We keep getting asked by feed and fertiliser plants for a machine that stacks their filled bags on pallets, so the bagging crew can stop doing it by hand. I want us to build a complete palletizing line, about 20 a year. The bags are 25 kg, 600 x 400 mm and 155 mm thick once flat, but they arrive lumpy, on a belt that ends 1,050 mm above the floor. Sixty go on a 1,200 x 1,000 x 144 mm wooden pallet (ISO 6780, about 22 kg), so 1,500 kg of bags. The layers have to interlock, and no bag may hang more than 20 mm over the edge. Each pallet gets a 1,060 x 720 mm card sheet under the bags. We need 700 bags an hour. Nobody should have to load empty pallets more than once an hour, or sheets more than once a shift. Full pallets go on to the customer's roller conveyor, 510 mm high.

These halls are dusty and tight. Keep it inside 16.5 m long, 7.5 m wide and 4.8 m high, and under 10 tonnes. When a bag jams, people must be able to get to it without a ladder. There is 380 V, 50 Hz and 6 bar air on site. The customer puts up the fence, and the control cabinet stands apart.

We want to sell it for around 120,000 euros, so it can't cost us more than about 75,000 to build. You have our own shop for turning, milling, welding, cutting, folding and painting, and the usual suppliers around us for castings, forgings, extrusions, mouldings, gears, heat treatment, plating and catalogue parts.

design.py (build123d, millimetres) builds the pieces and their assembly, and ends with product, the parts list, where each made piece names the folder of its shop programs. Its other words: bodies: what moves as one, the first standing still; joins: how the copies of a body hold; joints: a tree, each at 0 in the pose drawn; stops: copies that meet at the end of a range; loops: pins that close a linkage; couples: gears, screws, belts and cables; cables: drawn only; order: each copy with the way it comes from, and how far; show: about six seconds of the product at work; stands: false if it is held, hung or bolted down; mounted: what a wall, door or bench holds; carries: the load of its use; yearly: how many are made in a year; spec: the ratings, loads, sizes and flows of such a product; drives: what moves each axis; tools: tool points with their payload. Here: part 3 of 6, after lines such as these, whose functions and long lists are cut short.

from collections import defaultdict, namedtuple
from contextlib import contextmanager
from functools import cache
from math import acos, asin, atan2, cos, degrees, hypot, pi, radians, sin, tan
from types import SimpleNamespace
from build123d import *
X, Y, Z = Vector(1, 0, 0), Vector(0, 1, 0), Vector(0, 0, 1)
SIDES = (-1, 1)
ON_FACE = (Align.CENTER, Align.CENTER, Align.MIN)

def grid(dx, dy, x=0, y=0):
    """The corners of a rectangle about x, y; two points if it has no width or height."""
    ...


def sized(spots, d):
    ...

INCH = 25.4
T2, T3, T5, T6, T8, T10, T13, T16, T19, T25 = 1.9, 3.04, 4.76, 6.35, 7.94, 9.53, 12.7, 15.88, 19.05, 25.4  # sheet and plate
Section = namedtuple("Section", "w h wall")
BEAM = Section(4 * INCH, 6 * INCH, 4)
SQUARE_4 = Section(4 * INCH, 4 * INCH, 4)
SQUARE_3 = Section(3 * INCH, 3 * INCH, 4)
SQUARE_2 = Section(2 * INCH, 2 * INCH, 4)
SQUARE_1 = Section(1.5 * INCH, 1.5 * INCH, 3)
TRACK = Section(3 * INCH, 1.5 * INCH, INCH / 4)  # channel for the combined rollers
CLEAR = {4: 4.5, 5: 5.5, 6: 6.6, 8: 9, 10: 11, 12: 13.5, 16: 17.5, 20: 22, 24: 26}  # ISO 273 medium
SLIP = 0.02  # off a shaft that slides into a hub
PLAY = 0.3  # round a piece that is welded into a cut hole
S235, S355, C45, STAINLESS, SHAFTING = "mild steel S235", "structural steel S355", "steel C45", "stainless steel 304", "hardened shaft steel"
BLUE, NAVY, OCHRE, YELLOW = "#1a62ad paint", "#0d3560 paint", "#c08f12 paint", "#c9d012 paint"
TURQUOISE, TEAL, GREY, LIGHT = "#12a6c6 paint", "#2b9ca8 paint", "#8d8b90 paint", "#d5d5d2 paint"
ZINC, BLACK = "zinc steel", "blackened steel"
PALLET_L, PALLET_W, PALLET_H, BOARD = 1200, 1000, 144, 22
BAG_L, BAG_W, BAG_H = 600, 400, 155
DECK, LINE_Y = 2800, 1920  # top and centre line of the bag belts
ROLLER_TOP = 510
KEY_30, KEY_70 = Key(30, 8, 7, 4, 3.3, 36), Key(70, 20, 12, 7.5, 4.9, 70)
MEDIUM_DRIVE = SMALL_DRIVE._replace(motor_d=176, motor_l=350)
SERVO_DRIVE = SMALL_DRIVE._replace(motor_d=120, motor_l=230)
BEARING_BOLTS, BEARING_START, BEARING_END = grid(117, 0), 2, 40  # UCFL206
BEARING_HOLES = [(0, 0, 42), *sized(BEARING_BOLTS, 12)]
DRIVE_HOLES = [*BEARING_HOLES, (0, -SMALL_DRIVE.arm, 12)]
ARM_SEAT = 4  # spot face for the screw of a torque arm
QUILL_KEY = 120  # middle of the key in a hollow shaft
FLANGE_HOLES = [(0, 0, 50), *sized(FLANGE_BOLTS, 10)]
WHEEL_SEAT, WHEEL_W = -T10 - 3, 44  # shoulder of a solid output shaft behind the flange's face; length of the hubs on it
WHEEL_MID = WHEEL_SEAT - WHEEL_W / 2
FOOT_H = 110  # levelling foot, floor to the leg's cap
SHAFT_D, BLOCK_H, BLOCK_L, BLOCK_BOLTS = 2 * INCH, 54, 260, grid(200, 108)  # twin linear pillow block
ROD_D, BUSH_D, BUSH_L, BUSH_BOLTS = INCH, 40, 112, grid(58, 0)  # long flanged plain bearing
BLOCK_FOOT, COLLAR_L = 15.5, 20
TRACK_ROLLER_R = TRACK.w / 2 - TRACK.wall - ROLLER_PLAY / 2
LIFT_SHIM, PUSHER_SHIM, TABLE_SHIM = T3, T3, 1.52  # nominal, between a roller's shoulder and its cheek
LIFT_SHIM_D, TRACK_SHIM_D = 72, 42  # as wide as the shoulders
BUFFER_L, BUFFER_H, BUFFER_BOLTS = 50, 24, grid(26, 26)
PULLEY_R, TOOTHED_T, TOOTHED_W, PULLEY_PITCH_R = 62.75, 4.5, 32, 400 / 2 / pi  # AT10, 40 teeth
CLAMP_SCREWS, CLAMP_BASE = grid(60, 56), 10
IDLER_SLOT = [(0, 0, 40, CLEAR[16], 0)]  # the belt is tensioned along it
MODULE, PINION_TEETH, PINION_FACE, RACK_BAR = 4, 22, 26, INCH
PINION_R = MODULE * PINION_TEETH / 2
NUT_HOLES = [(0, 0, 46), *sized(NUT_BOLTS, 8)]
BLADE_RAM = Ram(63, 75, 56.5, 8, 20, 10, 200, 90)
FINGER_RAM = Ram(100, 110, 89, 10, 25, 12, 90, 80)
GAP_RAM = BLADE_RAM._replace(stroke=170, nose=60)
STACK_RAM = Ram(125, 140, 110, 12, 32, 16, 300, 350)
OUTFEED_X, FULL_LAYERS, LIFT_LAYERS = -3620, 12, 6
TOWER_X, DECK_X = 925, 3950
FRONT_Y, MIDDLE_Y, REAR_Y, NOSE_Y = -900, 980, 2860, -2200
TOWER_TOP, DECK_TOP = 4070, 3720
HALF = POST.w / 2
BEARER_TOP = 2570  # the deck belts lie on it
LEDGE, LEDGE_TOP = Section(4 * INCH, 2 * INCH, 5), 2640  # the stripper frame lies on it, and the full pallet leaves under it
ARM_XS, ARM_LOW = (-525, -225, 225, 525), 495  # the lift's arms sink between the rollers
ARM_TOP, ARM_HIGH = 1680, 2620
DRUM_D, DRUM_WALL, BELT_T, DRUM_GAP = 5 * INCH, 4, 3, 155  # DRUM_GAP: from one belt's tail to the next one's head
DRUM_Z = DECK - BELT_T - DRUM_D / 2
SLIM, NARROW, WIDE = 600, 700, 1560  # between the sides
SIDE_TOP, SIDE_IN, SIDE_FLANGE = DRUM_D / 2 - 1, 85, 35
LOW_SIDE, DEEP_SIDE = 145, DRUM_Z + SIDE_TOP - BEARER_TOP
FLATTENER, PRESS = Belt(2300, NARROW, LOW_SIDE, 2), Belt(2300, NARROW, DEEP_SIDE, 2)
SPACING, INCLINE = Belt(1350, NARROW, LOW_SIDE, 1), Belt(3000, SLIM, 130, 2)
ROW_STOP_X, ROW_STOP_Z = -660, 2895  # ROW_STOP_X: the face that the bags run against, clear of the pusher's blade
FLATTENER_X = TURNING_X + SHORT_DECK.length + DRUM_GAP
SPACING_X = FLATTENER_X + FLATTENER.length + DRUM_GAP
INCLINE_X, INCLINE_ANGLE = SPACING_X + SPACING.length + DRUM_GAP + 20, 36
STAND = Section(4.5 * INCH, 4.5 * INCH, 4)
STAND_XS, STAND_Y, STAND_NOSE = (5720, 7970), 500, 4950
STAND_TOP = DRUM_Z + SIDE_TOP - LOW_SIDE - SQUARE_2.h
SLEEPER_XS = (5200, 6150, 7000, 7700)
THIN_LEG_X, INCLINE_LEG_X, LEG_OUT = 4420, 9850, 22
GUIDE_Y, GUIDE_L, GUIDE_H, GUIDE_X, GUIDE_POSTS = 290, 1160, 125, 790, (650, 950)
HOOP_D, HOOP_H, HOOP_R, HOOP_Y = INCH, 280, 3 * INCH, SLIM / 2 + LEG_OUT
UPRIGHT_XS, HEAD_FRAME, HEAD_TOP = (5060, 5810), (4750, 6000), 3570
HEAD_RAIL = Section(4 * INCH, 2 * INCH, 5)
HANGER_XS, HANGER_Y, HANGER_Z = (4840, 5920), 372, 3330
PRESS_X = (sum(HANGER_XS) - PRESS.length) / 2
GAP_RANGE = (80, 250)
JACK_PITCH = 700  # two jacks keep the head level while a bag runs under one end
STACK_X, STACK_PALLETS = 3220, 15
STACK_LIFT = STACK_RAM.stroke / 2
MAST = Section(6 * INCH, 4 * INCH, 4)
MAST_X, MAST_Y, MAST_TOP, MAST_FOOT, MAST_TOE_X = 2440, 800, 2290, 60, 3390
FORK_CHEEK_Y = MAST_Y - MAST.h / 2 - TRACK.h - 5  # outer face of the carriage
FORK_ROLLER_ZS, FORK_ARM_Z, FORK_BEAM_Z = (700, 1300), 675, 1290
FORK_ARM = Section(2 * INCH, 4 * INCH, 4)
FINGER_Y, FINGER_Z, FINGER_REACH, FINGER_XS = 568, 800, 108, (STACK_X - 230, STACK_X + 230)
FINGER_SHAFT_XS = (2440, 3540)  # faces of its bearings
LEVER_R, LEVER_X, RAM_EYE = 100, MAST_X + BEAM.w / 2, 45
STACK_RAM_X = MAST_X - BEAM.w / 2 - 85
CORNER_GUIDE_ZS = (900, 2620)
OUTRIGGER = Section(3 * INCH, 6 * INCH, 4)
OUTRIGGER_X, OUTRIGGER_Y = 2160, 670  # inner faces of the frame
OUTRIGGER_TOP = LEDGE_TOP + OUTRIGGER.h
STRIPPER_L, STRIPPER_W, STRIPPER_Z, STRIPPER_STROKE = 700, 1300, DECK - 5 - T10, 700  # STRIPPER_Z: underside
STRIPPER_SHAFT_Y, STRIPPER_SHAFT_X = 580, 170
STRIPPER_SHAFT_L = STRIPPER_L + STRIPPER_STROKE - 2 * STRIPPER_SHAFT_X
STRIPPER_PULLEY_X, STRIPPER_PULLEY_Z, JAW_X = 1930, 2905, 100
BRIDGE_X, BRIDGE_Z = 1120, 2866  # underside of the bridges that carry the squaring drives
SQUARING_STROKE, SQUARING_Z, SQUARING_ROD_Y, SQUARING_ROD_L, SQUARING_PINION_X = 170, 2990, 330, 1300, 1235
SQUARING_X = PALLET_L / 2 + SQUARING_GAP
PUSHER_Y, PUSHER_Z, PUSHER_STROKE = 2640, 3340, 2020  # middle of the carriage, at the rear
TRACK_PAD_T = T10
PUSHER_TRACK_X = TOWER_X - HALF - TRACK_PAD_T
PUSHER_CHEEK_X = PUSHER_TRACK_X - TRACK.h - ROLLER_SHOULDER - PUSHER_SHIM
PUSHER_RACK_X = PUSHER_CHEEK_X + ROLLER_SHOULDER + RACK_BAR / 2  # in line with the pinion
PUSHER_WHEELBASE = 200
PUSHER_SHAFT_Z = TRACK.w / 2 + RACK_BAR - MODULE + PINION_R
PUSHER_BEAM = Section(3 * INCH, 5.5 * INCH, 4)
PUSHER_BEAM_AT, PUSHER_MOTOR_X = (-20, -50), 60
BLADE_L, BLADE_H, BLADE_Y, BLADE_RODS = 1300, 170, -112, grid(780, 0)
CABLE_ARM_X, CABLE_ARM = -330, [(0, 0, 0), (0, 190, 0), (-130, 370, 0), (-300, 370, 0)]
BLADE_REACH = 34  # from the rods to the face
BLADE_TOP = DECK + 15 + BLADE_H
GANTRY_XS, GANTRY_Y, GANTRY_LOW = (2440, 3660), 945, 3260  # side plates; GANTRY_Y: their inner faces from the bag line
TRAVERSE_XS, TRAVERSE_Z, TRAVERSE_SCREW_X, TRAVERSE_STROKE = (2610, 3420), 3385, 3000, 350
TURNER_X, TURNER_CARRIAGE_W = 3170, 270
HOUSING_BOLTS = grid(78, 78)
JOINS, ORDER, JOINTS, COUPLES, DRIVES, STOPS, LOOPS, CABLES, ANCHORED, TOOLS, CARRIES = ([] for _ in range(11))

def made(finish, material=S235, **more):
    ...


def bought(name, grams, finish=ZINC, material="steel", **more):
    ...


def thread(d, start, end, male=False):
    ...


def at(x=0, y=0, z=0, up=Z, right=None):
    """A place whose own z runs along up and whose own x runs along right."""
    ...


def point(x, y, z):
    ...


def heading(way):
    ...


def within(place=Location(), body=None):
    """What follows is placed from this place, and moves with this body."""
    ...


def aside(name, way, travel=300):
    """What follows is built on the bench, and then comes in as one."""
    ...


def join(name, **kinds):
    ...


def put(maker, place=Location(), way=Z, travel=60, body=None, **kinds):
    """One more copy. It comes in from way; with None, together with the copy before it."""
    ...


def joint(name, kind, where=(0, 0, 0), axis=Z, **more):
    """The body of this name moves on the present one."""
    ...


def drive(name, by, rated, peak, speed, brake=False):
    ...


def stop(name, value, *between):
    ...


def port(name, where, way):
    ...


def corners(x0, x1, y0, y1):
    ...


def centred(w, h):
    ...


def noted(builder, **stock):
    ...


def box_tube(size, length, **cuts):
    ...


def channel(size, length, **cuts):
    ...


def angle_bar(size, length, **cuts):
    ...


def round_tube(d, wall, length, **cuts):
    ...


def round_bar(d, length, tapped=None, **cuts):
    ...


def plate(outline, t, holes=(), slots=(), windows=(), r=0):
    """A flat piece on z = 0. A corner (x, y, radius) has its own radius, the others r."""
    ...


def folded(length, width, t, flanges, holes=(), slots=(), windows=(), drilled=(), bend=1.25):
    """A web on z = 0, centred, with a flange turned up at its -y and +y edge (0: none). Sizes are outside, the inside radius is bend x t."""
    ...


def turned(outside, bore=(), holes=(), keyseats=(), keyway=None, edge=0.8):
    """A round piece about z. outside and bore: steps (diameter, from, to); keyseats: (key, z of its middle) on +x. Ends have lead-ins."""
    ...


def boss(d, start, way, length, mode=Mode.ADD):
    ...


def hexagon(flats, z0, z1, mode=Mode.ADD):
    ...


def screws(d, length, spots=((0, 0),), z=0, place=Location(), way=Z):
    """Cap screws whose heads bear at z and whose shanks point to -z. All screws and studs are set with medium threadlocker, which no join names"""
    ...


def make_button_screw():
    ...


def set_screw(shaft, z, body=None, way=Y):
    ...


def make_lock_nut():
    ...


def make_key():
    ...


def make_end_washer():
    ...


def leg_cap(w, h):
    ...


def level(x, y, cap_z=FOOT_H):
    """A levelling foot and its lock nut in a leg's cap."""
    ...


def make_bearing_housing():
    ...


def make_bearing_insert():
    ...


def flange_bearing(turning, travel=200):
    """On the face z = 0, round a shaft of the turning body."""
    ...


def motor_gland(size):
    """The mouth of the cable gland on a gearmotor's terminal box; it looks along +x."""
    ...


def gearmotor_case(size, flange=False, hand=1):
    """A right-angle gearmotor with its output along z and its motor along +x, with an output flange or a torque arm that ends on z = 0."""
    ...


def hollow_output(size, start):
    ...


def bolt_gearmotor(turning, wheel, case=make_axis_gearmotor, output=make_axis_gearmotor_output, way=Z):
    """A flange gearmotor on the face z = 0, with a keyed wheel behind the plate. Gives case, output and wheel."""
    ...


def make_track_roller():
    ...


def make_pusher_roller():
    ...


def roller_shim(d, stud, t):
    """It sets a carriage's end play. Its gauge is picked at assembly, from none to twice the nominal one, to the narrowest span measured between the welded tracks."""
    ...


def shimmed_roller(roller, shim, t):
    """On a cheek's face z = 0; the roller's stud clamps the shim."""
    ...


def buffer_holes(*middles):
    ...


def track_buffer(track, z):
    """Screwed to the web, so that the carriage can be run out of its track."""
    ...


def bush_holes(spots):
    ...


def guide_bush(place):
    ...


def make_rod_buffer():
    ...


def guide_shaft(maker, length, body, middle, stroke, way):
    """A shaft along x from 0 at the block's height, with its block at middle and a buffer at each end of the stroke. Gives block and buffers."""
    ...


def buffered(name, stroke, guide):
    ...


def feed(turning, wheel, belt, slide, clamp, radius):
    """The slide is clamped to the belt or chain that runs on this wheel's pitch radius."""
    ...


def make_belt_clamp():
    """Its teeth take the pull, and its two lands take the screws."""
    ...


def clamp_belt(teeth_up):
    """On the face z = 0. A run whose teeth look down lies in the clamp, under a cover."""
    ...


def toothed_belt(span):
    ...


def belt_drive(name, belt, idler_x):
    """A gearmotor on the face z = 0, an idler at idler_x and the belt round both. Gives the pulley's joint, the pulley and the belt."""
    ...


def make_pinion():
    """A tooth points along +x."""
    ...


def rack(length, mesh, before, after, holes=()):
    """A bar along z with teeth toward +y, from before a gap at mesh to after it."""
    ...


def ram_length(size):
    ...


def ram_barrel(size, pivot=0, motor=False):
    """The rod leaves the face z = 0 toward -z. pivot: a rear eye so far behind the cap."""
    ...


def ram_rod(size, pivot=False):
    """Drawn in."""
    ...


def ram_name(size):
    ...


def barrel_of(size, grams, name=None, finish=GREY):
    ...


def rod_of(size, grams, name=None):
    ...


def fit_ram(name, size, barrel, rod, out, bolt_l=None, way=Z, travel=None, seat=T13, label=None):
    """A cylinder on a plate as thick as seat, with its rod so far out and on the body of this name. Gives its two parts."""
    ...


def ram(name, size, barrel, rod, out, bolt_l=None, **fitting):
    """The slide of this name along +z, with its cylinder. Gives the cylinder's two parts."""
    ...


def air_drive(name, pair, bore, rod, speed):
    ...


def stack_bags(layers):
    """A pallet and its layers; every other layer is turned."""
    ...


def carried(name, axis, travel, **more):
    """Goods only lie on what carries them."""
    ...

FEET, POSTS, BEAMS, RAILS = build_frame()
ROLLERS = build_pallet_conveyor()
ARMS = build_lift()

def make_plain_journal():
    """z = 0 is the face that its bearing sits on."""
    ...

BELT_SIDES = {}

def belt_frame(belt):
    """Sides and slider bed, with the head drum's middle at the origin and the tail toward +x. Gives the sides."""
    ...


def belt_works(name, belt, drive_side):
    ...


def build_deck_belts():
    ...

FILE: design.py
# ======== Infeed stand

@made(OCHRE)
def make_stand_foot():
    return plate(centred(360, 150), T13, [(0, 0, 30), *sized(grid(290, 90), CLEAR[16])], r=8)


@made(OCHRE)
def make_stand_post():
    return box_tube(STAND, STAND_TOP - STAND.h - T13)


@made(OCHRE)
def make_stand_rib():
    return plate([(0, 0), (100, 0), (100, 15), (12, 240), (0, 240)], T10)


@made(OCHRE)
def make_stand_beam():
    return box_tube(STAND, STAND_XS[1] - STAND_XS[0] + STAND.w)


@made(OCHRE)
def make_stand_cap():
    return plate(centred(STAND.w - 4, STAND.h - 4), T5, [(0, -30, 7)], r=6)


@made(OCHRE)
def make_stand_nose():
    return box_tube(SQUARE_3, STAND_XS[0] - STAND.w / 2 - T5 - STAND_NOSE)


@made(OCHRE)
def make_stand_tie():
    return box_tube(SQUARE_3, 2 * STAND_Y - STAND.w)


@made(OCHRE)
def make_stand_knee():
    return box_tube(SQUARE_3, 280 / cos(pi / 4), mitres=(45, -45))


@made(OCHRE)
def make_sleeper():
    return box_tube(SQUARE_2, 2 * STAND_Y + 50)


@made(OCHRE)
def make_thin_leg():
    return box_tube(SQUARE_2, STAND_TOP + SQUARE_2.h - FOOT_H - T10)


def incline_underside(x):
    slope = radians(INCLINE_ANGLE)
    return DRUM_Z - (x - INCLINE_X) * tan(slope) - (INCLINE.side - SIDE_TOP) / cos(slope)


@made(OCHRE)
def make_incline_leg():
    return box_tube(Section(3 * INCH, 2 * INCH, 4), incline_underside(INCLINE_LEG_X) - FOOT_H - T10, mitres=(0, -INCLINE_ANGLE))


@made(OCHRE)
def make_thin_leg_cap():
    return leg_cap(SQUARE_2.w, SQUARE_2.h)


@made(OCHRE)
def make_incline_leg_cap():
    return leg_cap(3 * INCH, 2 * INCH)


@made(OCHRE)
def make_leg_tie():
    return box_tube(SQUARE_2, NARROW + 2 * LEG_OUT - SQUARE_2.w)


@made(OCHRE)
def make_incline_leg_tie():
    return box_tube(SQUARE_2, SLIM + 2 * LEG_OUT - SQUARE_2.w)


@made(OCHRE)
def make_incline_hanger():
    """It reaches from the stand's tie to the underside of the incline."""
    x0 = STAND_XS[1] + SQUARE_3.w / 2
    seat = [(x - x0, incline_underside(x) - STAND_TOP + STAND.h / 2) for x in (INCLINE_X + 190, INCLINE_X + 60)]
    return plate([(0, 28), (0, -28), (seat[0][0], -60), *seat], T10, r=2)


@made(YELLOW)
def make_bag_guide():
    return folded(GUIDE_L, GUIDE_H, T3, (0, 20))


@made(OCHRE)
def make_guide_post():
    reach = NARROW / 2 + SIDE_FLANGE - GUIDE_Y - T3
    return plate([(0, -LOW_SIDE), (30, -LOW_SIDE), (30, 90), (-reach, 90), (-reach, 60), (0, 60)], T8, r=1)


def bent_tube(d, wall, spots, radius):
    with BuildPart() as tube:
        with BuildLine() as path:
            FilletPolyline(*spots, radius=radius)
        with BuildSketch(Plane(spots[0], z_dir=Vector(spots[1]) - Vector(spots[0]))):
            Circle(d / 2)
            Circle(d / 2 - wall, mode=Mode.SUBTRACT)
        sweep(path=path.wire())
    return noted(tube, form="bent", d=d, wall=wall, spots=spots, radius=radius)


@made("#a89c78 paint")
def make_entry_hoop():
    return bent_tube(HOOP_D, 2.5, [(-HOOP_Y, 0, 0), (-HOOP_Y, HOOP_H, 0), (HOOP_Y, HOOP_H, 0), (HOOP_Y, 0, 0)], HOOP_R)


def leg_pair(x, belt, leg, cap, cross, name):
    y = belt.inner / 2 + LEG_OUT
    with aside(name, X, 150):
        tie = put(cross, at(x, SQUARE_2.w / 2 - y, 250, Y))
        legs = {side: put(leg, Pos(x, side * y, FOOT_H + T10), Y * side, weld=tie) for side in SIDES}
        for side in SIDES:
            put(cap, Pos(x, side * y, FOOT_H), -Z, weld=legs[side])
            level(x, side * y)
    return legs


INCLINE_PLACE = Pos(INCLINE_X, 0, DRUM_Z) * Rot(0, INCLINE_ANGLE, 0)


def build_infeed():
    """About the bag line's centre. Gives the stand's posts."""
    posts, beams, noses = {}, {}, {}
    under = STAND_TOP - STAND.h
    for side in SIDES:
        y = side * STAND_Y
        for x in STAND_XS:
            ANCHORED.append(foot := put(make_stand_foot, Pos(x, y, 0)))
            posts[x, side] = put(make_stand_post, Pos(x, y, T13), weld=foot)
            for end in SIDES:
                put(make_stand_rib, at(x + end * STAND.w / 2, y + end * T10 / 2, T13, -Y * end, X * end), X * end, weld=[foot, posts[x, side]])
        beams[side] = put(make_stand_beam, at(STAND_XS[0] - STAND.w / 2, y, under + STAND.h / 2, X), weld=[posts[x, side] for x in STAND_XS])
        caps = []
        for x, inward in zip(STAND_XS, (1, -1)):
            caps.append(put(make_stand_cap, at(x - inward * STAND.w / 2, y, under + STAND.h / 2, -X * inward, -Y * inward), -X * inward, weld=beams[side]))
            put(make_stand_knee, at(x + inward * STAND.w / 2, y, under - 280, Vector(inward, 0, 1).normalized(), Vector(-inward, 0, 1)), Y * side, 120, weld=[posts[x, side], beams[side]])
        noses[side] = put(make_stand_nose, at(STAND_NOSE, y, STAND_TOP - SQUARE_3.h / 2, X), -X, weld=caps[0])
    for x in STAND_XS:
        tie = put(make_stand_tie, at(x, STAND.w / 2 - STAND_Y, under + STAND.h / 2, Y), travel=120, weld=beams.values())
    sleepers = [put(make_sleeper, at(x, -STAND_Y - 25, STAND_TOP + SQUARE_2.h / 2, Y), weld=(beams if x > STAND_XS[0] else noses).values()) for x in SLEEPER_XS]
    hangers = {side: put(make_incline_hanger, at(x + SQUARE_3.w / 2, side * HOOP_Y + T10 / 2, under + STAND.h / 2, -Y), X, weld=tie) for side in SIDES}
    legs = leg_pair(THIN_LEG_X, FLATTENER, make_thin_leg, make_thin_leg_cap, make_leg_tie, "flattener legs")
    with aside("flattener belt", Z, 200), within(Pos(FLATTENER_X, 0, DRUM_Z)):
        for side, name in belt_frame(FLATTENER).items():
            join(name, weld=[legs[side], *sleepers[:2]])
        belt_works("flattener belt", FLATTENER, -1)
    with aside("spacing belt", Z), within(Pos(SPACING_X, 0, DRUM_Z)):
        BELT_SIDES["spacing belt"] = belt_frame(SPACING)
        for side, name in BELT_SIDES["spacing belt"].items():
            join(name, weld=sleepers[2:])
            arms = [put(make_guide_post, at(x - side * T8 / 2, side * (NARROW / 2 + SIDE_FLANGE), SIDE_TOP, X * side, Y * side), Y * side, weld=name) for x in GUIDE_POSTS]
            put(make_bag_guide, at(GUIDE_X, side * GUIDE_Y, DECK - DRUM_Z + 8 + GUIDE_H / 2, Y * side, -X * side), -Y * side, weld=arms)
        belt_works("spacing belt", SPACING, -1)
    legs = leg_pair(INCLINE_LEG_X, INCLINE, make_incline_leg, make_incline_leg_cap, make_incline_leg_tie, "incline legs")
    with aside("incline belt", Z), within(INCLINE_PLACE * at(INCLINE.length, right=-X)):  # driven at its foot
        sides = belt_frame(INCLINE)
        for side, name in sides.items():
            join(name, weld=[legs[-side], hangers[-side]])
        put(make_entry_hoop, at(420, 0, SIDE_TOP, X), weld=sides.values())
        belt_works("incline belt", INCLINE, 1)
    build_flattener(beams, noses)
    return posts


# ======== Flattener head

PRESS_Z = DECK + BAG_H + BELT_T + DRUM_D / 2
PRESS_TOP = PRESS_Z - SIDE_TOP + PRESS.side
HEAD_Y = STAND_Y - SQUARE_3.w / 2 - HEAD_RAIL.h  # back of the side rails
HEAD_X, JACK_OUT = sum(HANGER_XS) / 2, GAP_RANGE[1] - BAG_H
JACK_XS = [HEAD_X + end * JACK_PITCH / 2 for end in SIDES]
JACK_Z = PRESS_TOP + T25 + GAP_RAM.nose + JACK_OUT
GAP_JACK = "electric screw jack actuator with motor 24 V 100 W and encoder, self-locking, 5 kN, stroke 170, IP55"


@made(OCHRE)
def make_head_upright():
    return box_tube(SQUARE_3, HEAD_TOP - STAND_TOP)


@made(OCHRE)
def make_head_rail():
    return channel(HEAD_RAIL, HEAD_FRAME[1] - HEAD_FRAME[0] + 2 * HEAD_RAIL.h)


@made(OCHRE)
def make_head_crossbar():
    return channel(HEAD_RAIL, 2 * HEAD_Y)


@made(OCHRE)
def make_head_hanger():
    return plate([(-40, 0), (40, 0), (65, 140), (65, 200), (-65, 200), (-65, 140)], T8, r=2)


@made(OCHRE)
def make_hanger_shelf():
    return plate(corners(-50, 50, -32, HEAD_Y - HANGER_Y + 6), T10, bush_holes([(0, 0)]), r=4)


@made(OCHRE)
def make_jack_shelf():
    return plate(centred(150, 2 * HEAD_Y + 12), T25, [(0, 0, 25), *sized(grid(GAP_RAM.bolts, GAP_RAM.bolts), CLEAR[8])], r=4)


@made(OCHRE)
def make_jack_hanger():
    return plate(corners(-65, 65, 0, HEAD_TOP - 40 - JACK_Z), T8, r=2)


@made(OCHRE)
def make_press_yoke():
    return plate(centred(100, 2 * (NARROW / 2 + SIDE_FLANGE - 6)), T25, [(0, 0, CLEAR[10])], r=4)


@made("#3c4048 paint")
def make_press_tie():
    return round_tube(1.5 * INCH, 3, NARROW)


@made("chrome", SHAFTING)
def make_press_rod():
    return round_bar(ROD_D, 340, tapped=10)


@barrel_of(GAP_RAM, 5200, GAP_JACK, OCHRE)
def make_gap_jack():
    return ram_barrel(GAP_RAM, motor=True)

@rod_of(GAP_RAM, 1100, GAP_JACK)
def make_gap_jack_rod():
    return ram_rod(GAP_RAM)


def build_flattener(beams, noses):
    gap, rails, z = "flattener gap", {}, HEAD_TOP - HEAD_RAIL.w / 2
    for side in SIDES:
        uprights = [put(make_head_upright, Pos(x, side * STAND_Y, STAND_TOP), weld=base[side]) for x, base in zip(UPRIGHT_XS, (noses, beams))]
        rails[side] = put(make_head_rail, at(HEAD_FRAME[0] - HEAD_RAIL.h, side * HEAD_Y, z, X, -Z * side), -Y * side, weld=uprights)
        for x in HANGER_XS:
            hanger = put(make_head_hanger, at(x, side * HEAD_Y, HANGER_Z, -Y * side, X * side), -Y * side, weld=rails[side])
            put(make_hanger_shelf, at(x, side * HANGER_Y, HANGER_Z - T10, Z, X * side), -Z, weld=hanger)
    for x, end in zip(HEAD_FRAME, SIDES):
        put(make_head_crossbar, at(x, -HEAD_Y, z, Y, Z * end), Z, 120, weld=rails.values())
    for x in JACK_XS:
        hangers = [put(make_jack_hanger, at(x, side * HEAD_Y, JACK_Z, -Y * side, X * side), -Y * side, weld=rails[side]) for side in SIDES]
        put(make_jack_shelf, Pos(x, 0, JACK_Z - T25), -Z, weld=hangers)
    spots = [(x, side * HANGER_Y) for x in HANGER_XS for side in SIDES]
    for x, y in spots:
        guide_bush(Pos(x, y, HANGER_Z))
    jack = GAP_RAM, make_gap_jack, make_gap_jack_rod, JACK_OUT, 40
    with within(Pos(JACK_XS[0], 0, JACK_Z)):
        drive(gap, ram(gap, *jack, seat=T25), 5000, 6000, 6, True)  # both jacks run in step, under the name and rating of one
    with within(Pos(JACK_XS[1], 0, JACK_Z)):
        fit_ram(gap, *jack, seat=T25, label="entry jack")
    with within(body=gap):
        with aside("press belt", [-Z * 120, -X * 2800]), within(at(PRESS_X, 0, PRESS_Z, -Z)):
            sides = belt_frame(PRESS).values()
            for x in JACK_XS:
                put(make_press_yoke, Pos(x - PRESS_X, 0, PRESS_Z - PRESS_TOP - T25), -Z, weld=sides)
            for back in (200, 560):
                put(make_press_tie, at(PRESS.length - back, -NARROW / 2, -115, Y), -Z, 100, weld=sides)
            belt_works("press belt", PRESS, -1)
        for x, y in spots:
            put(make_press_rod, Pos(x, y, PRESS_TOP), travel=300)
        screws(10, 20, spots, place=at(0, 0, PRESS_TOP - T5, -Z))
        screws(10, 45, [(x, 0) for x in JACK_XS], place=at(0, 0, PRESS_TOP, -Z), way=[Z * 50, -X * 150, -Z * 600])


build_deck_belts()
with within(Pos(0, LINE_Y, 0)):
    STAND_POSTS = build_infeed()


# ======== Pallet dispenser

FORK_INNER = FORK_CHEEK_Y - T16
STACK_LUG_Z = FORK_BEAM_Z + BEAM.h / 2
STACK_RAM_Z = STACK_LUG_Z + T19 + STACK_RAM.nose + STACK_LIFT
FINGER_RAM_SPAN = FINGER_RAM.nose + FINGER_RAM.stroke + ram_length(FINGER_RAM) + RAM_EYE
FINGER_SWING = 2 * asin(FINGER_RAM.stroke / 2 / LEVER_R)
CORNER_X, CORNER_Y = STACK_X - PALLET_L / 2 - 14, PALLET_W / 2 + 14


@made(TEAL)
def make_mast():
    return box_tube(MAST, MAST_TOP - MAST_FOOT - T10)


@made(TEAL)
def make_mast_cap():
    return leg_cap(MAST.w, MAST.h)


@made(TEAL)
def make_mast_base():
    return box_tube(SQUARE_4, MAST_TOE_X - MAST_X - MAST.w)


@made(TEAL)
def make_mast_toe():
    return box_tube(MAST, 125)


@made(TEAL)
def make_mast_gusset():
    return plate([(0, 0), (260, 0), (260, 12), (12, 12, 230), (12, 260), (0, 260)], T10)


@made(TEAL)
def make_mast_tie():
    return box_tube(SQUARE_4, 2 * MAST_Y - MAST.h)


@made(TEAL, S355)
def make_mast_track():
    return channel(TRACK, FORK_ROLLER_ZS[1] - FORK_ROLLER_ZS[0] + STACK_RAM.stroke + 100)


@made(TEAL)
def make_stack_cylinder_plate():
    return plate(corners(-80, MAST_X + 36 - STACK_RAM_X, -120, 120), T13, [(0, 0, 42), *sized(grid(STACK_RAM.bolts, STACK_RAM.bolts), CLEAR[12])], r=10)


@made(YELLOW)
def make_fork_cheek():
    return plate([(-60, 610), (330, 610), (330, 730), (220, 860), (220, 1600), (170, 1600), (-60, 1360)], T16, [(0, z, 16) for z in FORK_ROLLER_ZS],
                 windows=[[(50, 900), (170, 830), (170, 1250), (50, 1250)]], r=15)


@made(YELLOW)
def make_fork_beam():
    return box_tube(BEAM, 2 * FORK_INNER)


@made(YELLOW)
def make_fork_arm():
    return box_tube(FORK_ARM, FINGER_SHAFT_XS[1] - FINGER_SHAFT_XS[0] + 50)


@made(YELLOW)
def make_stack_lug():
    return plate(corners(-40, MAST_X + 36 - STACK_RAM_X, -60, 60), T19, [(0, 0, CLEAR[16])], r=10)


@made(YELLOW)
def make_finger_bearing_plate():
    """Its x points up; its foot passes outside the roller bed."""
    edge = FORK_INNER - FORK_ARM.w - FINGER_Y
    return plate([(-160, edge), (-160, 42), (-125, 42, 8), (-80, -44), (80, -44, 25), (80, edge, 40)], T13, BEARING_HOLES, r=2)


@made(YELLOW, S355)
def make_finger_shaft():
    return round_tube(2 * INCH, INCH / 4, FINGER_SHAFT_XS[1] - FINGER_SHAFT_XS[0] - 56)


@made(YELLOW, S355)
def make_finger():
    top = ROLLER_TOP + 2 * PALLET_H - BOARD - FINGER_Z
    return plate([(-42, -42, 30), (45, -42), (FINGER_REACH, top - 10), (FINGER_REACH, top), (56, top, 6), (36, 42, 20), (-42, 42, 30)], T19, [(0, 0, 2 * INCH + PLAY)], r=2)


@made(YELLOW, S355)
def make_finger_lever():
    return plate([(-42, -46, 30), (LEVER_R + 20, -20), (LEVER_R + 20, 20), (-42, 46, 30)], T19, [(0, 0, 2 * INCH + PLAY), (LEVER_R, 0, 12)], r=12)


@made(YELLOW)
def make_finger_cylinder_lug():
    return plate(corners(-30, 30, -22, 120), T19, [(0, 0, 12)], r=12)


@bought("shoulder screw ISO 7379, 16 x 20, M12", 75, BLACK, threads=[thread(12, (0, 0, 0), (0, 0, -18), True)])
def make_pivot_screw():
    with BuildPart() as screw:
        Cylinder(7.99, 20.2, align=ON_FACE)
        boss(24, (0, 0, 20.2), Z, 11)
        boss(12, (0, 0, 0), -Z, 18)
        hexagon(8, 25, 32, Mode.SUBTRACT)
    return screw.part


@made(YELLOW)
def make_corner_guide():
    size, out = Section(6 * INCH, 6 * INCH, 5), round(CORNER_Y - FINGER_Y + LEVER_R * cos(FINGER_SWING / 2))
    z = FINGER_Z - FINGER_RAM.stroke / 2 + FINGER_RAM_SPAN - CORNER_GUIDE_ZS[0]
    holes = [((0, out, z), X, 25, size.wall), ((out, 0, z), Y, 25, size.wall)]  # a driver reaches the cylinder's pivot screw through them
    return angle_bar(size, CORNER_GUIDE_ZS[1] - CORNER_GUIDE_ZS[0], holes=holes)


@made(YELLOW)
def make_corner_stay():
    return box_tube(SQUARE_1, FORK_INNER - CORNER_Y)


@made(YELLOW)
def make_sight_pole():
    return box_tube(SQUARE_1, 900)


@barrel_of(STACK_RAM, 8500)
def make_stack_cylinder():
    return ram_barrel(STACK_RAM)


@rod_of(STACK_RAM, 5300)
def make_stack_piston():
    return ram_rod(STACK_RAM)


@bought(ram_name(FINGER_RAM), 4000, "#55585e paint", "aluminium")
def make_finger_cylinder():
    return ram_barrel(FINGER_RAM, pivot=RAM_EYE)


@bought(ram_name(FINGER_RAM), 1600, "chrome")
def make_finger_piston():
    return ram_rod(FINGER_RAM, pivot=True)


def build_dispenser():
    """Gives the carriage's beam and the rear mast."""
    masts, lift = {}, "dispenser"
    for s in SIDES:
        y, base_z = s * MAST_Y, MAST_FOOT + T10 + 10 + SQUARE_4.h / 2
        with aside(f"dispenser mast {len(masts) + 1}", X):
            masts[s] = put(make_mast, Pos(MAST_X, y, MAST_FOOT + T10))
            base = put(make_mast_base, at(MAST_X + MAST.w / 2, y, base_z, X), X, weld=masts[s])
            toe = put(make_mast_toe, Pos(MAST_TOE_X, y, MAST_FOOT + T10), X, weld=base)
            put(make_mast_gusset, at(MAST_X + MAST.w / 2, y + s * 30 + T10 / 2, base_z + SQUARE_4.h / 2, -Y), X, weld=[masts[s], base])
            put(make_mast_track, at(MAST_X, y - s * MAST.h / 2, FORK_ROLLER_ZS[0] - (STACK_RAM.stroke - STACK_LIFT) - 50, Z, -X * s), -Y * s, weld=masts[s])
            put(make_mast_cap, Pos(MAST_X, y, MAST_TOP), weld=masts[s])
            for x, leg in ((MAST_X, masts[s]), (MAST_TOE_X, toe)):
                put(make_mast_cap, Pos(x, y, MAST_FOOT), -Z, weld=leg)
                level(x, y, MAST_FOOT)
    names, levers = {-1: "front fingers", 1: "rear fingers"}, {}
    with aside("dispenser carriage", Z, 900), within(body=lift):
        beam = put(make_fork_beam, at(MAST_X, -FORK_INNER, FORK_BEAM_Z, Y))
        put(make_stack_lug, Pos(STACK_RAM_X, 0, STACK_LUG_Z), weld=beam)
        for s, name in names.items():
            cheek = put(make_fork_cheek, at(MAST_X, s * (FORK_INNER + T16 / 2) + T16 / 2, 0, -Y), Y * s, weld=beam)
            arm = put(make_fork_arm, at(FINGER_SHAFT_XS[0] - 25, s * (FORK_INNER - FORK_ARM.w / 2), FORK_ARM_Z, X), -Y * s, weld=cheek)
            stays = [put(make_corner_stay, at(CORNER_X + 22, s * CORNER_Y, z, Y * s), -Y * s, weld=cheek) for z in (1290, 1540)]
            put(make_corner_guide, at(CORNER_X, s * CORNER_Y, CORNER_GUIDE_ZS[0], Z, X if s < 0 else -Y), -Y * s, weld=stays)
            if s < 0:
                put(make_sight_pole, Pos(MAST_X + 190, -FORK_CHEEK_Y - SQUARE_1.h / 2, 1480), -Y, weld=cheek)
            toward, tips = (Vector(0, -s * cos(turn), -sin(turn)) for turn in (FINGER_SWING / 2, FINGER_SWING))
            levers[s] = Vector(LEVER_X, s * FINGER_Y, FINGER_Z) + toward * LEVER_R
            put(make_finger_cylinder_lug, at(*(levers[s] + Z * FINGER_RAM_SPAN), X), X, weld=beam)
            ends = [at(x, s * FINGER_Y, FINGER_Z, X * e, Z) for x, e in zip(FINGER_SHAFT_XS, SIDES)]
            with aside(name, -Z, 100), within(body=name):
                shaft = put(make_finger_shaft, at(FINGER_SHAFT_XS[0] + 28, s * FINGER_Y, FINGER_Z, X))
                put(make_finger_lever, at(LEVER_X, s * FINGER_Y, FINGER_Z, X, toward), -X, weld=shaft)
                for x in FINGER_XS:
                    put(make_finger, at(x + s * T19 / 2, s * FINGER_Y, FINGER_Z, -X * s, tips), X, 560, weld=shaft)
                for place, e in zip(ends, SIDES):
                    put(make_plain_journal, place, X * e, weld=shaft)
            for x, e in zip(FINGER_SHAFT_XS, SIDES):
                put(make_finger_bearing_plate, at(x + (s - e) * T13 / 2, s * FINGER_Y, FINGER_Z, -X * s, Z), X * e, weld=arm)
            for place in ends:
                with within(place):
                    flange_bearing(name, 60)
        for s in SIDES:
            for z in FORK_ROLLER_ZS:
                put(make_track_roller, at(MAST_X, s * FORK_CHEEK_Y, z, Y * s), Y * s)
    for z in (MAST_TOP - 70, STACK_RAM_Z - T13 - SQUARE_4.h / 2):
        tie = put(make_mast_tie, at(MAST_X, MAST.h / 2 - MAST_Y, z, Y), -X, 150, weld=masts.values())
    with within(Pos(STACK_RAM_X, 0, STACK_RAM_Z)):
        put(make_stack_cylinder_plate, Pos(0, 0, -T13), weld=tie)
        air_drive(lift, ram(lift, STACK_RAM, make_stack_cylinder, make_stack_piston, STACK_LIFT, 30), STACK_RAM.bore, STACK_RAM.rod, 100)
    with within(body=lift):
        screws(16, 45, place=at(STACK_RAM_X, 0, STACK_LUG_Z, -Z))
        for s, name in names.items():
            pin = levers[s] + X * (T19 + 10.1)
            joint(name, "hinge", (LEVER_X, s * FINGER_Y, FINGER_Z), X * s)
            barrel = joint(name + " cylinder", "hinge", pin + Z * FINGER_RAM_SPAN, X)
            with within(at(*(pin + Z * (FINGER_RAM.nose + FINGER_RAM.stroke)), Z, -X * s), barrel):
                pair = ram(name + " rod", FINGER_RAM, make_finger_cylinder, make_finger_piston, FINGER_RAM.stroke, way=Y, travel=80)
                air_drive(name + " rod", pair, FINGER_RAM.bore, FINGER_RAM.rod, 150)
            for body, rise in ((name, 0), (lift, FINGER_RAM_SPAN)):
                put(make_pivot_screw, at(*(levers[s] + Vector(T19, 0, rise)), X), X, 45, body)
            LOOPS.append({"between": [name + " rod", name], "at": point(*pin), "axis": heading(X)})
    return beam, masts[1]


FORK_BEAM, REAR_MAST = build_dispenser()


# ======== Stripper

@made(BLUE)
def make_outrigger_rail():
    return box_tube(OUTRIGGER, 2 * OUTRIGGER_X)


@made("#5f7fa3 paint")
def make_outrigger_end():
    return box_tube(OUTRIGGER, 2 * (OUTRIGGER_Y + OUTRIGGER.w))


@made(BLUE)
def make_shaft_lug():
    return plate(corners(-42, OUTRIGGER_Y - STRIPPER_SHAFT_Y, -60, 42), T13, [(0, 0, CLEAR[16])], r=2)


@made(BLUE)
def make_stripper_motor_plate():
    return plate(corners(-70, 70, LEDGE_TOP + 50 - STRIPPER_PULLEY_Z, 105), T10, FLANGE_HOLES, r=6)


@made(BLUE)
def make_stripper_idler_plate():
    return plate(corners(-50, 50, LEDGE_TOP + 50 - STRIPPER_PULLEY_Z, 40), T10, slots=IDLER_SLOT, r=6)


@made("chrome", SHAFTING)
def make_stripper_shaft():
    return round_bar(SHAFT_D, STRIPPER_SHAFT_L, tapped=16)


@made("stainless steel", STAINLESS)
def make_stripper_plate():
    holes = [(x, y + side * STRIPPER_SHAFT_Y, 10) for side in SIDES for x, y in BLOCK_BOLTS]
    return plate(centred(STRIPPER_L - 4, STRIPPER_W), T10, holes, r=6)


JAW_ZS = {1: STRIPPER_PULLEY_Z - PULLEY_R - TOOTHED_T, -1: STRIPPER_PULLEY_Z + PULLEY_R - CLAMP_BASE}  # the plates take opposite runs of the belt


@made("stainless steel", STAINLESS)
def make_low_jaw_post():
    return plate(corners(-55, 55, 0, JAW_ZS[1] - STRIPPER_Z - T10), T8, r=1)


@made("stainless steel", STAINLESS)
def make_high_jaw_post():
    return plate(corners(-55, 55, 0, JAW_ZS[-1] - STRIPPER_Z - T10), T8, r=1)


@made("stainless steel", STAINLESS)
def make_belt_jaw():
    return plate(corners(-45, 45, -42, 52), T10, sized(CLAMP_SCREWS, 8), r=1)


@made("#7d8578 paint")
def make_dead_plate():
    return plate(corners(-TOWER_X + HALF + 5, TOWER_X - HALF - 5, STRIPPER_W / 2 + 4, LINE_Y - WIDE / 2 - SIDE_FLANGE - 4), T5, r=4)


@made(BLUE)
def make_dead_plate_leg():
    return box_tube(SQUARE_2, OUTRIGGER_TOP - BEARER_TOP)


@made(BLUE)
def make_row_stop_arm():
    return box_tube(SQUARE_2, TOWER_X - HALF + ROW_STOP_X - SQUARE_2.w)


@made(BLUE)
def make_row_stop():
    """The rows of a layer close up against it."""
    return box_tube(SQUARE_2, REAR_Y - MIDDLE_Y + SQUARE_2.w)


@made(BLUE)
def make_bridge_leg():
    return box_tube(SQUARE_2, BRIDGE_Z - OUTRIGGER_TOP)


@made(BLUE)
def make_bridge():
    return box_tube(SQUARE_3, 2 * (OUTRIGGER_Y + OUTRIGGER.w))


@made(NAVY)
def make_back_beam():
    return box_tube(Section(2 * INCH, 3 * INCH, 4), 2 * BRIDGE_X + 40)


@made(NAVY)
def make_back_plate():
    return plate(centred(PALLET_L - 20, 250), T5, r=10)


# ======== Squaring plates

SQUARING_SEATS = [(-SQUARING_ROD_Y, 0), (0, 0), (SQUARING_ROD_Y, 0)]
BUSH_PLATE_X = BRIDGE_X + T10 / 2
SQUARING_PINION_Z = SQUARING_Z + RACK_BAR / 2 - MODULE + PINION_R


@made("stainless steel", STAINLESS)
def make_squaring_plate():
    return plate(corners(-470, 470, DECK + 3 - SQUARING_Z, 45), T8, sized(SQUARING_SEATS, CLEAR[10]), r=20)


@made(BLUE)
def make_squaring_bush_plate():
    return plate(corners(-390, 390, BRIDGE_Z + SQUARE_3.h - SQUARING_Z, 40), T10, bush_holes(SQUARING_SEATS[::2]), windows=[centred(RACK_BAR + 3, RACK_BAR + 0.8)], r=2)


@made(BLUE)
def make_squaring_motor_plate():
    return plate(corners(-100, 66, -105, SQUARING_PINION_X - BUSH_PLATE_X), T10, FLANGE_HOLES, r=2)


@made("chrome", SHAFTING)
def make_squaring_rod():
    return round_bar(ROD_D, SQUARING_ROD_L, tapped=10)


@made("steel", C45)
def make_squaring_rack():
    ends = [((0, 0, 0), Z, 10, 22), ((0, 0, SQUARING_ROD_L), -Z, 10, 22)]
    return rack(SQUARING_ROD_L, SQUARING_PINION_X - SQUARING_X - T8, 45, SQUARING_STROKE + 45, ends)


@made(ZINC)
def make_squaring_yoke():
    return plate(centred(2 * SQUARING_ROD_Y + 44, 44), T6, sized(SQUARING_SEATS, CLEAR[10]), r=12)


def build_stripper():
    """Gives the two bridges."""
    z = LEDGE_TOP + OUTRIGGER.h / 2
    rails = {s: put(make_outrigger_rail, at(-OUTRIGGER_X, s * (OUTRIGGER_Y + OUTRIGGER.w / 2), z, X), weld=[BEAMS["ledge", e] for e in SIDES]) for s in SIDES}
    legs = [put(make_dead_plate_leg, Pos(x, MIDDLE_Y, BEARER_TOP), weld=BEAMS["bearer", -TOWER_X, MIDDLE_Y]) for x in (-600, 0, 600)]
    put(make_dead_plate, Pos(0, 0, OUTRIGGER_TOP), travel=200, weld=[rails[1], *legs])
    arms = [put(make_row_stop_arm, at(HALF - TOWER_X, y, ROW_STOP_Z, X), weld=POSTS[-TOWER_X, y]) for y in (MIDDLE_Y, REAR_Y)]
    put(make_row_stop, at(ROW_STOP_X - SQUARE_2.w / 2, MIDDLE_Y - SQUARE_2.w / 2, ROW_STOP_Z, Y), weld=arms)
    for x, maker in ((STRIPPER_PULLEY_X, make_stripper_motor_plate), (-STRIPPER_PULLEY_X, make_stripper_idler_plate)):
        put(maker, at(x, T10 - OUTRIGGER_Y, STRIPPER_PULLEY_Z, -Y), Y, weld=rails[-1])
    halves, bridges, plates, clamps = {1: "stripper", -1: "left stripper"}, {}, {}, {}
    motor_y = WHEEL_SEAT - WHEEL_W + PINION_FACE / 2
    for end in SIDES:
        with within(at(right=X * end)):
            put(make_outrigger_end, at(OUTRIGGER_X + OUTRIGGER.w / 2, -OUTRIGGER_Y - OUTRIGGER.w, z, Y), X, weld=rails.values())
            for s in SIDES:
                for x in (STRIPPER_SHAFT_X - T13 / 2, STRIPPER_SHAFT_X + STRIPPER_SHAFT_L + T13 / 2):
                    put(make_shaft_lug, at(x - s * T13 / 2, s * STRIPPER_SHAFT_Y, STRIPPER_Z - BLOCK_H, X * s, Y * s), -Y * s, weld=rails[s * end])
    for end, name in halves.items():
        with within(at(right=X * end)):
            joint(name, "slide", (STRIPPER_L / 2, -STRIPPER_SHAFT_Y * end, STRIPPER_Z - BLOCK_H), X, range=[0, STRIPPER_STROKE])
            for s in SIDES:
                with within(at(STRIPPER_SHAFT_X, s * STRIPPER_SHAFT_Y, STRIPPER_Z, -Z)):
                    guide = guide_shaft(make_stripper_shaft, STRIPPER_SHAFT_L, name, STRIPPER_L / 2 - STRIPPER_SHAFT_X, (0, STRIPPER_STROKE), [-Z * 150])
                    screws(16, 40, place=at(-T13, 0, BLOCK_H, -X))
                    screws(16, 40, place=at(STRIPPER_SHAFT_L + T13, 0, BLOCK_H, X), way=[Z * 400])
            buffered(name, (0, STRIPPER_STROKE), guide)
            stands = [put(make_bridge_leg, Pos(BRIDGE_X, s * (OUTRIGGER_Y + OUTRIGGER.w / 2), OUTRIGGER_TOP), weld=rails[s * end]) for s in SIDES]
            bridges[end] = put(make_bridge, at(BRIDGE_X, -OUTRIGGER_Y - OUTRIGGER.w, BRIDGE_Z + SQUARE_3.h / 2, Y), weld=stands)
            upright = put(make_squaring_bush_plate, at(BUSH_PLATE_X - T10, 0, SQUARING_Z, X), weld=bridges[end])
            put(make_squaring_motor_plate, at(SQUARING_PINION_X, motor_y + T10, SQUARING_PINION_Z, -Y, Z), X, weld=upright)
    with within(Pos(0, 0, ARM_TOP), "lift"), carried("lift load", Z, ROLLER_TOP - ARM_LOW):  # the rollers take it off the arms
        stack_bags(LIFT_LAYERS)
    belt_y = -OUTRIGGER_Y - WHEEL_MID
    for end, name in halves.items():
        with within(body=name):
            with aside(name + " plate", Z, 500):
                plates[end] = put(make_stripper_plate, Pos(end * STRIPPER_L / 2, 0, STRIPPER_Z))
                post = put(make_low_jaw_post if end > 0 else make_high_jaw_post, at(end * JAW_X, belt_y + 52 + T8, STRIPPER_Z + T10, -Y), weld=plates[end])
                put(make_belt_jaw, Pos(end * JAW_X, belt_y, JAW_ZS[end] - T10), -Y, weld=post)
            for s in SIDES:
                screws(10, 25, BLOCK_BOLTS, BLOCK_FOOT, at(end * STRIPPER_L / 2, s * STRIPPER_SHAFT_Y, STRIPPER_Z, -Z), [Z * 400, X * end * 1500])
    beam = put(make_back_beam, at(-BRIDGE_X - 20, -PALLET_W / 2 - 8 - T5 - INCH, BRIDGE_Z + 1.5 * SQUARE_3.h, X), X, 2400, weld=bridges.values())
    put(make_back_plate, at(0, -PALLET_W / 2 - 8, DECK + 128, -Y), Y, weld=beam)
    put(make_belt_clamp, Pos(-JAW_X, belt_y, JAW_ZS[-1]), body=halves[-1])
    with within(at(STRIPPER_PULLEY_X, -OUTRIGGER_Y, STRIPPER_PULLEY_Z, -Y, -X)):
        turning, pulley, belt = belt_drive("stripper", make_stripper_belt, 2 * STRIPPER_PULLEY_X)
    for end, name in halves.items():
        with within(Pos(end * JAW_X, belt_y, JAW_ZS[end]), name):
            clamps[end] = clamp_belt(teeth_up=end > 0)
    feed(turning, pulley, belt, "stripper", clamps[1], PULLEY_PITCH_R)
    COUPLES.append({"follows": "left stripper", "drive": turning, "ratio": radians(PULLEY_PITCH_R), "between": [clamps[-1], pulley], "belt": belt})
    for end, name in ((1, "right squaring"), (-1, "left squaring")):
        with within(at(right=X * end)):
            build_squaring(name, motor_y)
    return bridges


@bought("toothed belt 32 AT10 x 8120, polyurethane with steel cords", 1600, "#2b2b2e plastic", "TPU")
def make_stripper_belt():
    return toothed_belt(2 * STRIPPER_PULLEY_X)


def build_squaring(name, motor_y):
    joint(name, "slide", (BRIDGE_X, 0, SQUARING_Z), -X, range=[0, SQUARING_STROKE])
    bushes = [guide_bush(at(BUSH_PLATE_X, y, SQUARING_Z, X)) for y, _ in SQUARING_SEATS[::2]]
    with within(at(SQUARING_X + T8, 0, SQUARING_Z, X), name):
        for y, _ in SQUARING_SEATS[::2]:
            rod = put(make_squaring_rod, Pos(y, 0, 0), travel=520)
            put(make_rod_buffer, at(y, 0, BUSH_PLATE_X - T10 - SQUARING_X - T8, -Z), -Z, 380, clamp=rod)
            outer = put(make_rod_buffer, Pos(y, 0, BUSH_PLATE_X + BUSH_L + SQUARING_STROKE - SQUARING_X - T8), travel=700, clamp=rod)
        bar = put(make_squaring_rack, travel=420)
        put(make_squaring_plate, Pos(0, 0, -T8), -Z)
        for y, _ in SQUARING_SEATS:
            put(make_button_screw, at(y, 0, -T8, -Z), -Z)
        put(make_squaring_yoke, Pos(0, 0, SQUARING_ROD_L))
        screws(10, 25, SQUARING_SEATS, SQUARING_ROD_L + T6)
    stop(name, SQUARING_STROKE, outer, bushes[-1])
    with within(at(SQUARING_PINION_X, motor_y, SQUARING_PINION_Z, -Y, Z)):
        *motor, pinion = bolt_gearmotor(name + " pinion", make_pinion, way=[Z * 62, X * 400])
    COUPLES.append({"follows": name + " pinion", "drive": name, "ratio": -degrees(1 / PINION_R), "between": [pinion, bar]})
    drive(name, motor, 85e3 / PINION_R, 150e3 / PINION_R, 74 * 2 * pi * PINION_R / 60, True)


# ======== Pusher

PUSHER_REACH = PUSHER_WHEELBASE / 2 + TRACK_ROLLER_R
PUSHER_TRACK_Y = PUSHER_Y - PUSHER_STROKE - PUSHER_REACH - BUFFER_L  # its front end
PUSHER_BUFFERS = (BUFFER_L / 2, PUSHER_STROKE + 2 * PUSHER_REACH + 1.5 * BUFFER_L)
PUSHER_HUB_X = PUSHER_CHEEK_X - T13 - BEARING_START
SHELF_Z = BLADE_TOP + BLADE_RAM.nose + BLADE_RAM.stroke


@made(BLUE)
def make_track_pad():
    return plate(centred(110, 110), TRACK_PAD_T, r=6)


@made("#3d4658 paint", S355)
def make_pusher_track():
    return channel(TRACK, REAR_Y + 40 - PUSHER_TRACK_Y, holes=buffer_holes(*PUSHER_BUFFERS))


@made("#3d4658 paint", S355)
def make_pusher_rack():
    return rack(PUSHER_STROKE + 120, 60, 45, PUSHER_STROKE + 45)


@made(YELLOW)
def make_pusher_beam():
    return box_tube(PUSHER_BEAM, 2 * (PUSHER_CHEEK_X - T13))


@made(YELLOW)
def make_pusher_cheek():
    holes = [*sized(grid(PUSHER_WHEELBASE, 0), 16), *((x, PUSHER_SHAFT_Z, 12) for x, _ in BEARING_BOLTS)]
    seat = [(28, 150, 4), (28, PUSHER_SHAFT_Z - 30, 24), (-28, PUSHER_SHAFT_Z - 30, 24), (-28, 150, 4)]
    return plate([(-80, -135), (80, -135), (130, -35), (130, 40), (80, 150), *seat, (-80, 150), (-130, 40), (-130, -35)], T13, holes, r=15)


@made(ZINC)
def make_pusher_shim():
    return roller_shim(TRACK_SHIM_D, 16, PUSHER_SHIM)


@made(YELLOW)
def make_pusher_motor_plate():
    """Its x points up, and the shaft drops into its slot."""
    foot = PUSHER_BEAM_AT[1] + PUSHER_BEAM.h / 2 - PUSHER_SHAFT_Z
    return plate([(foot, 48), (foot, -10), (-25, -135), (45, -135, 20), (45, -21), (-22, -21, 18), (-22, 21, 18), (45, 21), (45, 80, 20), (-25, 80)], T13,
                 [(0, -MEDIUM_DRIVE.arm, 12)], r=2)


@made(YELLOW)
def make_blade_shelf():
    holes = [*bush_holes(BLADE_RODS), (0, 0, 30), *sized(grid(BLADE_RAM.bolts, BLADE_RAM.bolts), CLEAR[8])]
    return plate(corners(-450, 450, -48, PUSHER_BEAM_AT[0] - PUSHER_BEAM.w / 2 - BLADE_Y), T13, holes, r=2)


@made(YELLOW)
def make_cable_arm():
    return bent_tube(1.25 * INCH, 3, CABLE_ARM, 4 * INCH)


SHAFT_HALF = PUSHER_HUB_X + WHEEL_W - 1


@bought("keyed shaft 30 h9, keyways DIN 6885, cut to length, ends tapped M10", 9000, "steel",
        threads=[thread(10, (0, 0, s * SHAFT_HALF), (0, 0, s * (SHAFT_HALF - 24))) for s in SIDES])
def make_pusher_shaft():
    seats = [PUSHER_MOTOR_X + QUILL_KEY, *(s * (PUSHER_HUB_X + WHEEL_W / 2) for s in SIDES)]
    return turned([(30 - SLIP, -SHAFT_HALF, SHAFT_HALF)], holes=[((0, 0, s * SHAFT_HALF), -Z * s, 10, 24) for s in SIDES], keyseats=[(KEY_30, z) for z in seats])


PUSHER_MOTOR = "hollow-shaft brake gear motor with encoder 380 V 1.5 kW, 8:1, 175 rpm, 75 N m, IP55"


@bought(PUSHER_MOTOR, 29000, GREY, "aluminium")
def make_pusher_gearmotor():
    return gearmotor_case(MEDIUM_DRIVE)


@bought(PUSHER_MOTOR, 1500, "steel")
def make_pusher_gearmotor_output():
    return hollow_output(MEDIUM_DRIVE, BEARING_END)


@barrel_of(BLADE_RAM, 2100)
def make_blade_cylinder():
    return ram_barrel(BLADE_RAM)


@rod_of(BLADE_RAM, 1000)
def make_blade_piston():
    return ram_rod(BLADE_RAM)


@made("chrome", SHAFTING)
def make_blade_rod():
    return round_bar(ROD_D, SHELF_Z - BLADE_TOP + BUSH_L + 20, tapped=10)


@made("stainless steel", STAINLESS)
def make_blade():
    return folded(BLADE_L, BLADE_H, T8, (0, 65), bend=2, drilled=[((x, BLADE_H / 2, BLADE_REACH), -Y, CLEAR[10], T8) for x, _ in [*BLADE_RODS, (0, 0)]])

def build_pusher():
    racks, tracks = {}, {s: at(s * PUSHER_TRACK_X, PUSHER_TRACK_Y, PUSHER_Z, Y, -Z * s) for s in SIDES}
    for s in SIDES:
        x = s * PUSHER_TRACK_X
        pads = [put(make_track_pad, at(x, y, PUSHER_Z, X * s), -X * s, weld=POSTS[s * TOWER_X, y]) for y in (MIDDLE_Y, REAR_Y)]
        track = put(make_pusher_track, tracks[s], -X * s, weld=pads)
        rear = track_buffer(tracks[s], PUSHER_BUFFERS[1])
        racks[s] = put(make_pusher_rack, at(s * PUSHER_RACK_X, PUSHER_Y + 60, PUSHER_Z + (TRACK.w + RACK_BAR) / 2, -Y), weld=track)
    name = joint("pusher", "slide", (0, PUSHER_Y, PUSHER_Z), -Y, range=[0, PUSHER_STROKE])
    inner, rollers = PUSHER_CHEEK_X - T13, {}
    with within(Pos(0, PUSHER_Y, PUSHER_Z), name), aside("pusher carriage", -Y, PUSHER_BUFFERS[1]):
        beam = put(make_pusher_beam, at(-inner, *PUSHER_BEAM_AT, X))
        for s in SIDES:
            put(make_pusher_cheek, at(s * inner, 0, 0, X * s, Y * s), X * s, weld=beam)
        put(make_pusher_motor_plate, at(PUSHER_MOTOR_X - T13, 0, PUSHER_SHAFT_Z, X, Z), weld=beam)
        put(make_blade_shelf, Pos(0, BLADE_Y, SHELF_Z - PUSHER_Z - T13), -Y, weld=beam)
        put(make_cable_arm, at(CABLE_ARM_X, PUSHER_BEAM_AT[0] - 18, PUSHER_BEAM_AT[1] + PUSHER_BEAM.h / 2, -Y), weld=beam)
        shaft = joint("pusher shaft", "hinge", (0, 0, PUSHER_SHAFT_Z), X)
        middle = at(PUSHER_MOTOR_X, 0, PUSHER_SHAFT_Z, X, Z)
        seats = [at(s * inner, 0, PUSHER_SHAFT_Z, -X * s, -Y * s) for s in SIDES]
        with aside("pusher shaft", Z):
            put(make_pusher_shaft, middle * Pos(0, 0, -PUSHER_MOTOR_X), body=shaft)
            put(make_key, middle * Pos(0, 0, QUILL_KEY), body=shaft)
            with within(middle):
                motor = put(make_pusher_gearmotor, travel=SHAFT_HALF), put(make_pusher_gearmotor_output, way=None, body=shaft)
                port(name, motor_gland(MEDIUM_DRIVE), X)
            for seat, way in zip(seats, (-X, X)):
                put(make_bearing_housing, seat, way, SHAFT_HALF + 100)
                put(make_bearing_insert, seat, None, body=shaft)
        for seat in seats:
            with within(seat):
                screws(12, 25, BEARING_BOLTS, 13)
                set_screw(30 - SLIP, 35.5, shaft)
        screws(12, 70, [(0, -MEDIUM_DRIVE.arm)], MEDIUM_DRIVE.start - ARM_SEAT, middle)
        for s in SIDES:
            for e in SIDES:
                with within(at(s * PUSHER_CHEEK_X, e * PUSHER_WHEELBASE / 2, 0, X * s)):
                    rollers[s, e] = shimmed_roller(make_pusher_roller, make_pusher_shim, PUSHER_SHIM)
                put(make_lock_nut, at(s * inner, e * PUSHER_WHEELBASE / 2, 0, -X * s), -X * s)
    for s in SIDES:
        front = track_buffer(tracks[s], PUSHER_BUFFERS[0])
    stop(name, 0, rollers[1, 1], rear)
    stop(name, PUSHER_STROKE, rollers[1, -1], front)
    with within(Pos(0, PUSHER_Y, 0), name):
        for s in SIDES:
            with within(at(s * PUSHER_HUB_X, 0, PUSHER_Z + PUSHER_SHAFT_Z, X * s, Z), shaft):
                put(make_key, Pos(0, 0, WHEEL_W / 2), X, 6)
                pinion = put(make_pinion)
                put(make_end_washer, Pos(0, 0, WHEEL_W))
                screws(10, 25, z=WHEEL_W + 6)
        with within(Pos(0, BLADE_Y, SHELF_Z)):
            for x, y in BLADE_RODS:
                guide_bush(Pos(x, y, 0))
            with within(at(right=Y)):
                air_drive("blade", ram("blade", BLADE_RAM, make_blade_cylinder, make_blade_piston, BLADE_RAM.stroke, 25), BLADE_RAM.bore, BLADE_RAM.rod, 300)
        with within(Pos(0, BLADE_Y, BLADE_TOP), "blade"):
            for x, y in BLADE_RODS:
                put(make_blade_rod, Pos(x, y, 0), travel=420)
            put(make_blade, at(0, -BLADE_REACH, -BLADE_H / 2, Y, -X), -Y, 80)
            screws(10, 25, [*BLADE_RODS, (0, 0)], T8, at(up=-Z))
    COUPLES.append({"follows": shaft, "drive": name, "ratio": degrees(1 / PINION_R), "between": [pinion, racks[1]]})
    drive(name, motor, 75e3 / PINION_R, 135e3 / PINION_R, 175 * 2 * pi * PINION_R / 60, True)


BRIDGES = build_stripper()
build_pusher()


# ======== Bag turner

@made(OCHRE)
def make_gantry_plate():
    """Its origin is on the ball screw, and its x points up."""
    holes = [*DRIVE_HOLES, *((0, TRAVERSE_SCREW_X - x, CLEAR[16]) for x in TRAVERSE_XS)]
    return plate(corners(GANTRY_LOW - TRAVERSE_Z, DECK_TOP - T5 - BEAM.h - TRAVERSE_Z, *(TRAVERSE_SCREW_X - x for x in GANTRY_XS[::-1])), T13, holes, r=3)


@made("#8a7a45 paint")
def make_gantry_tie():
    return box_tube(Section(2 * INCH, 4 * INCH, 4), 2 * GANTRY_Y)


@made("chrome", SHAFTING)
def make_traverse_shaft():
    return round_bar(SHAFT_D, 2 * GANTRY_Y, tapped=16)


@made(ZINC)
def make_shaft_washer():
    return turned([(4 * INCH - 2, 0, 12)], [(CLEAR[16], 0, 12)])


@made(YELLOW)
def make_turner_carriage():
    holes = [(x - TURNER_X + v, u, 10) for x in TRAVERSE_XS for u, v in BLOCK_BOLTS]
    holes += [(0, 0, 55), (SERVO_DRIVE.arm, 0, 12), *sized(HOUSING_BOLTS, 10)]
    return plate(corners(TRAVERSE_XS[0] - TURNER_X - 75, TRAVERSE_XS[1] - TURNER_X + 75, -TURNER_CARRIAGE_W / 2, TURNER_CARRIAGE_W / 2), T13, holes, r=15)


@made(YELLOW)
def make_traverse_nut_plate():
    return plate(corners(-52, BLOCK_H, -52, 52), T13, NUT_HOLES, r=2)


TRAVERSE_SCREW = "ball screw 40 x 40 with flanged nut and wiper seals, ends machined"
SCREW_MOTOR = "hollow-shaft brake gear motor with encoder 380 V 1.1 kW, 5:1, 560 rpm, 17 N m, IP55"
SERVO = "hollow-shaft servo gear motor with encoder and brake 380 V 1 kW, 30:1, 100 rpm, 85 N m, IP65"
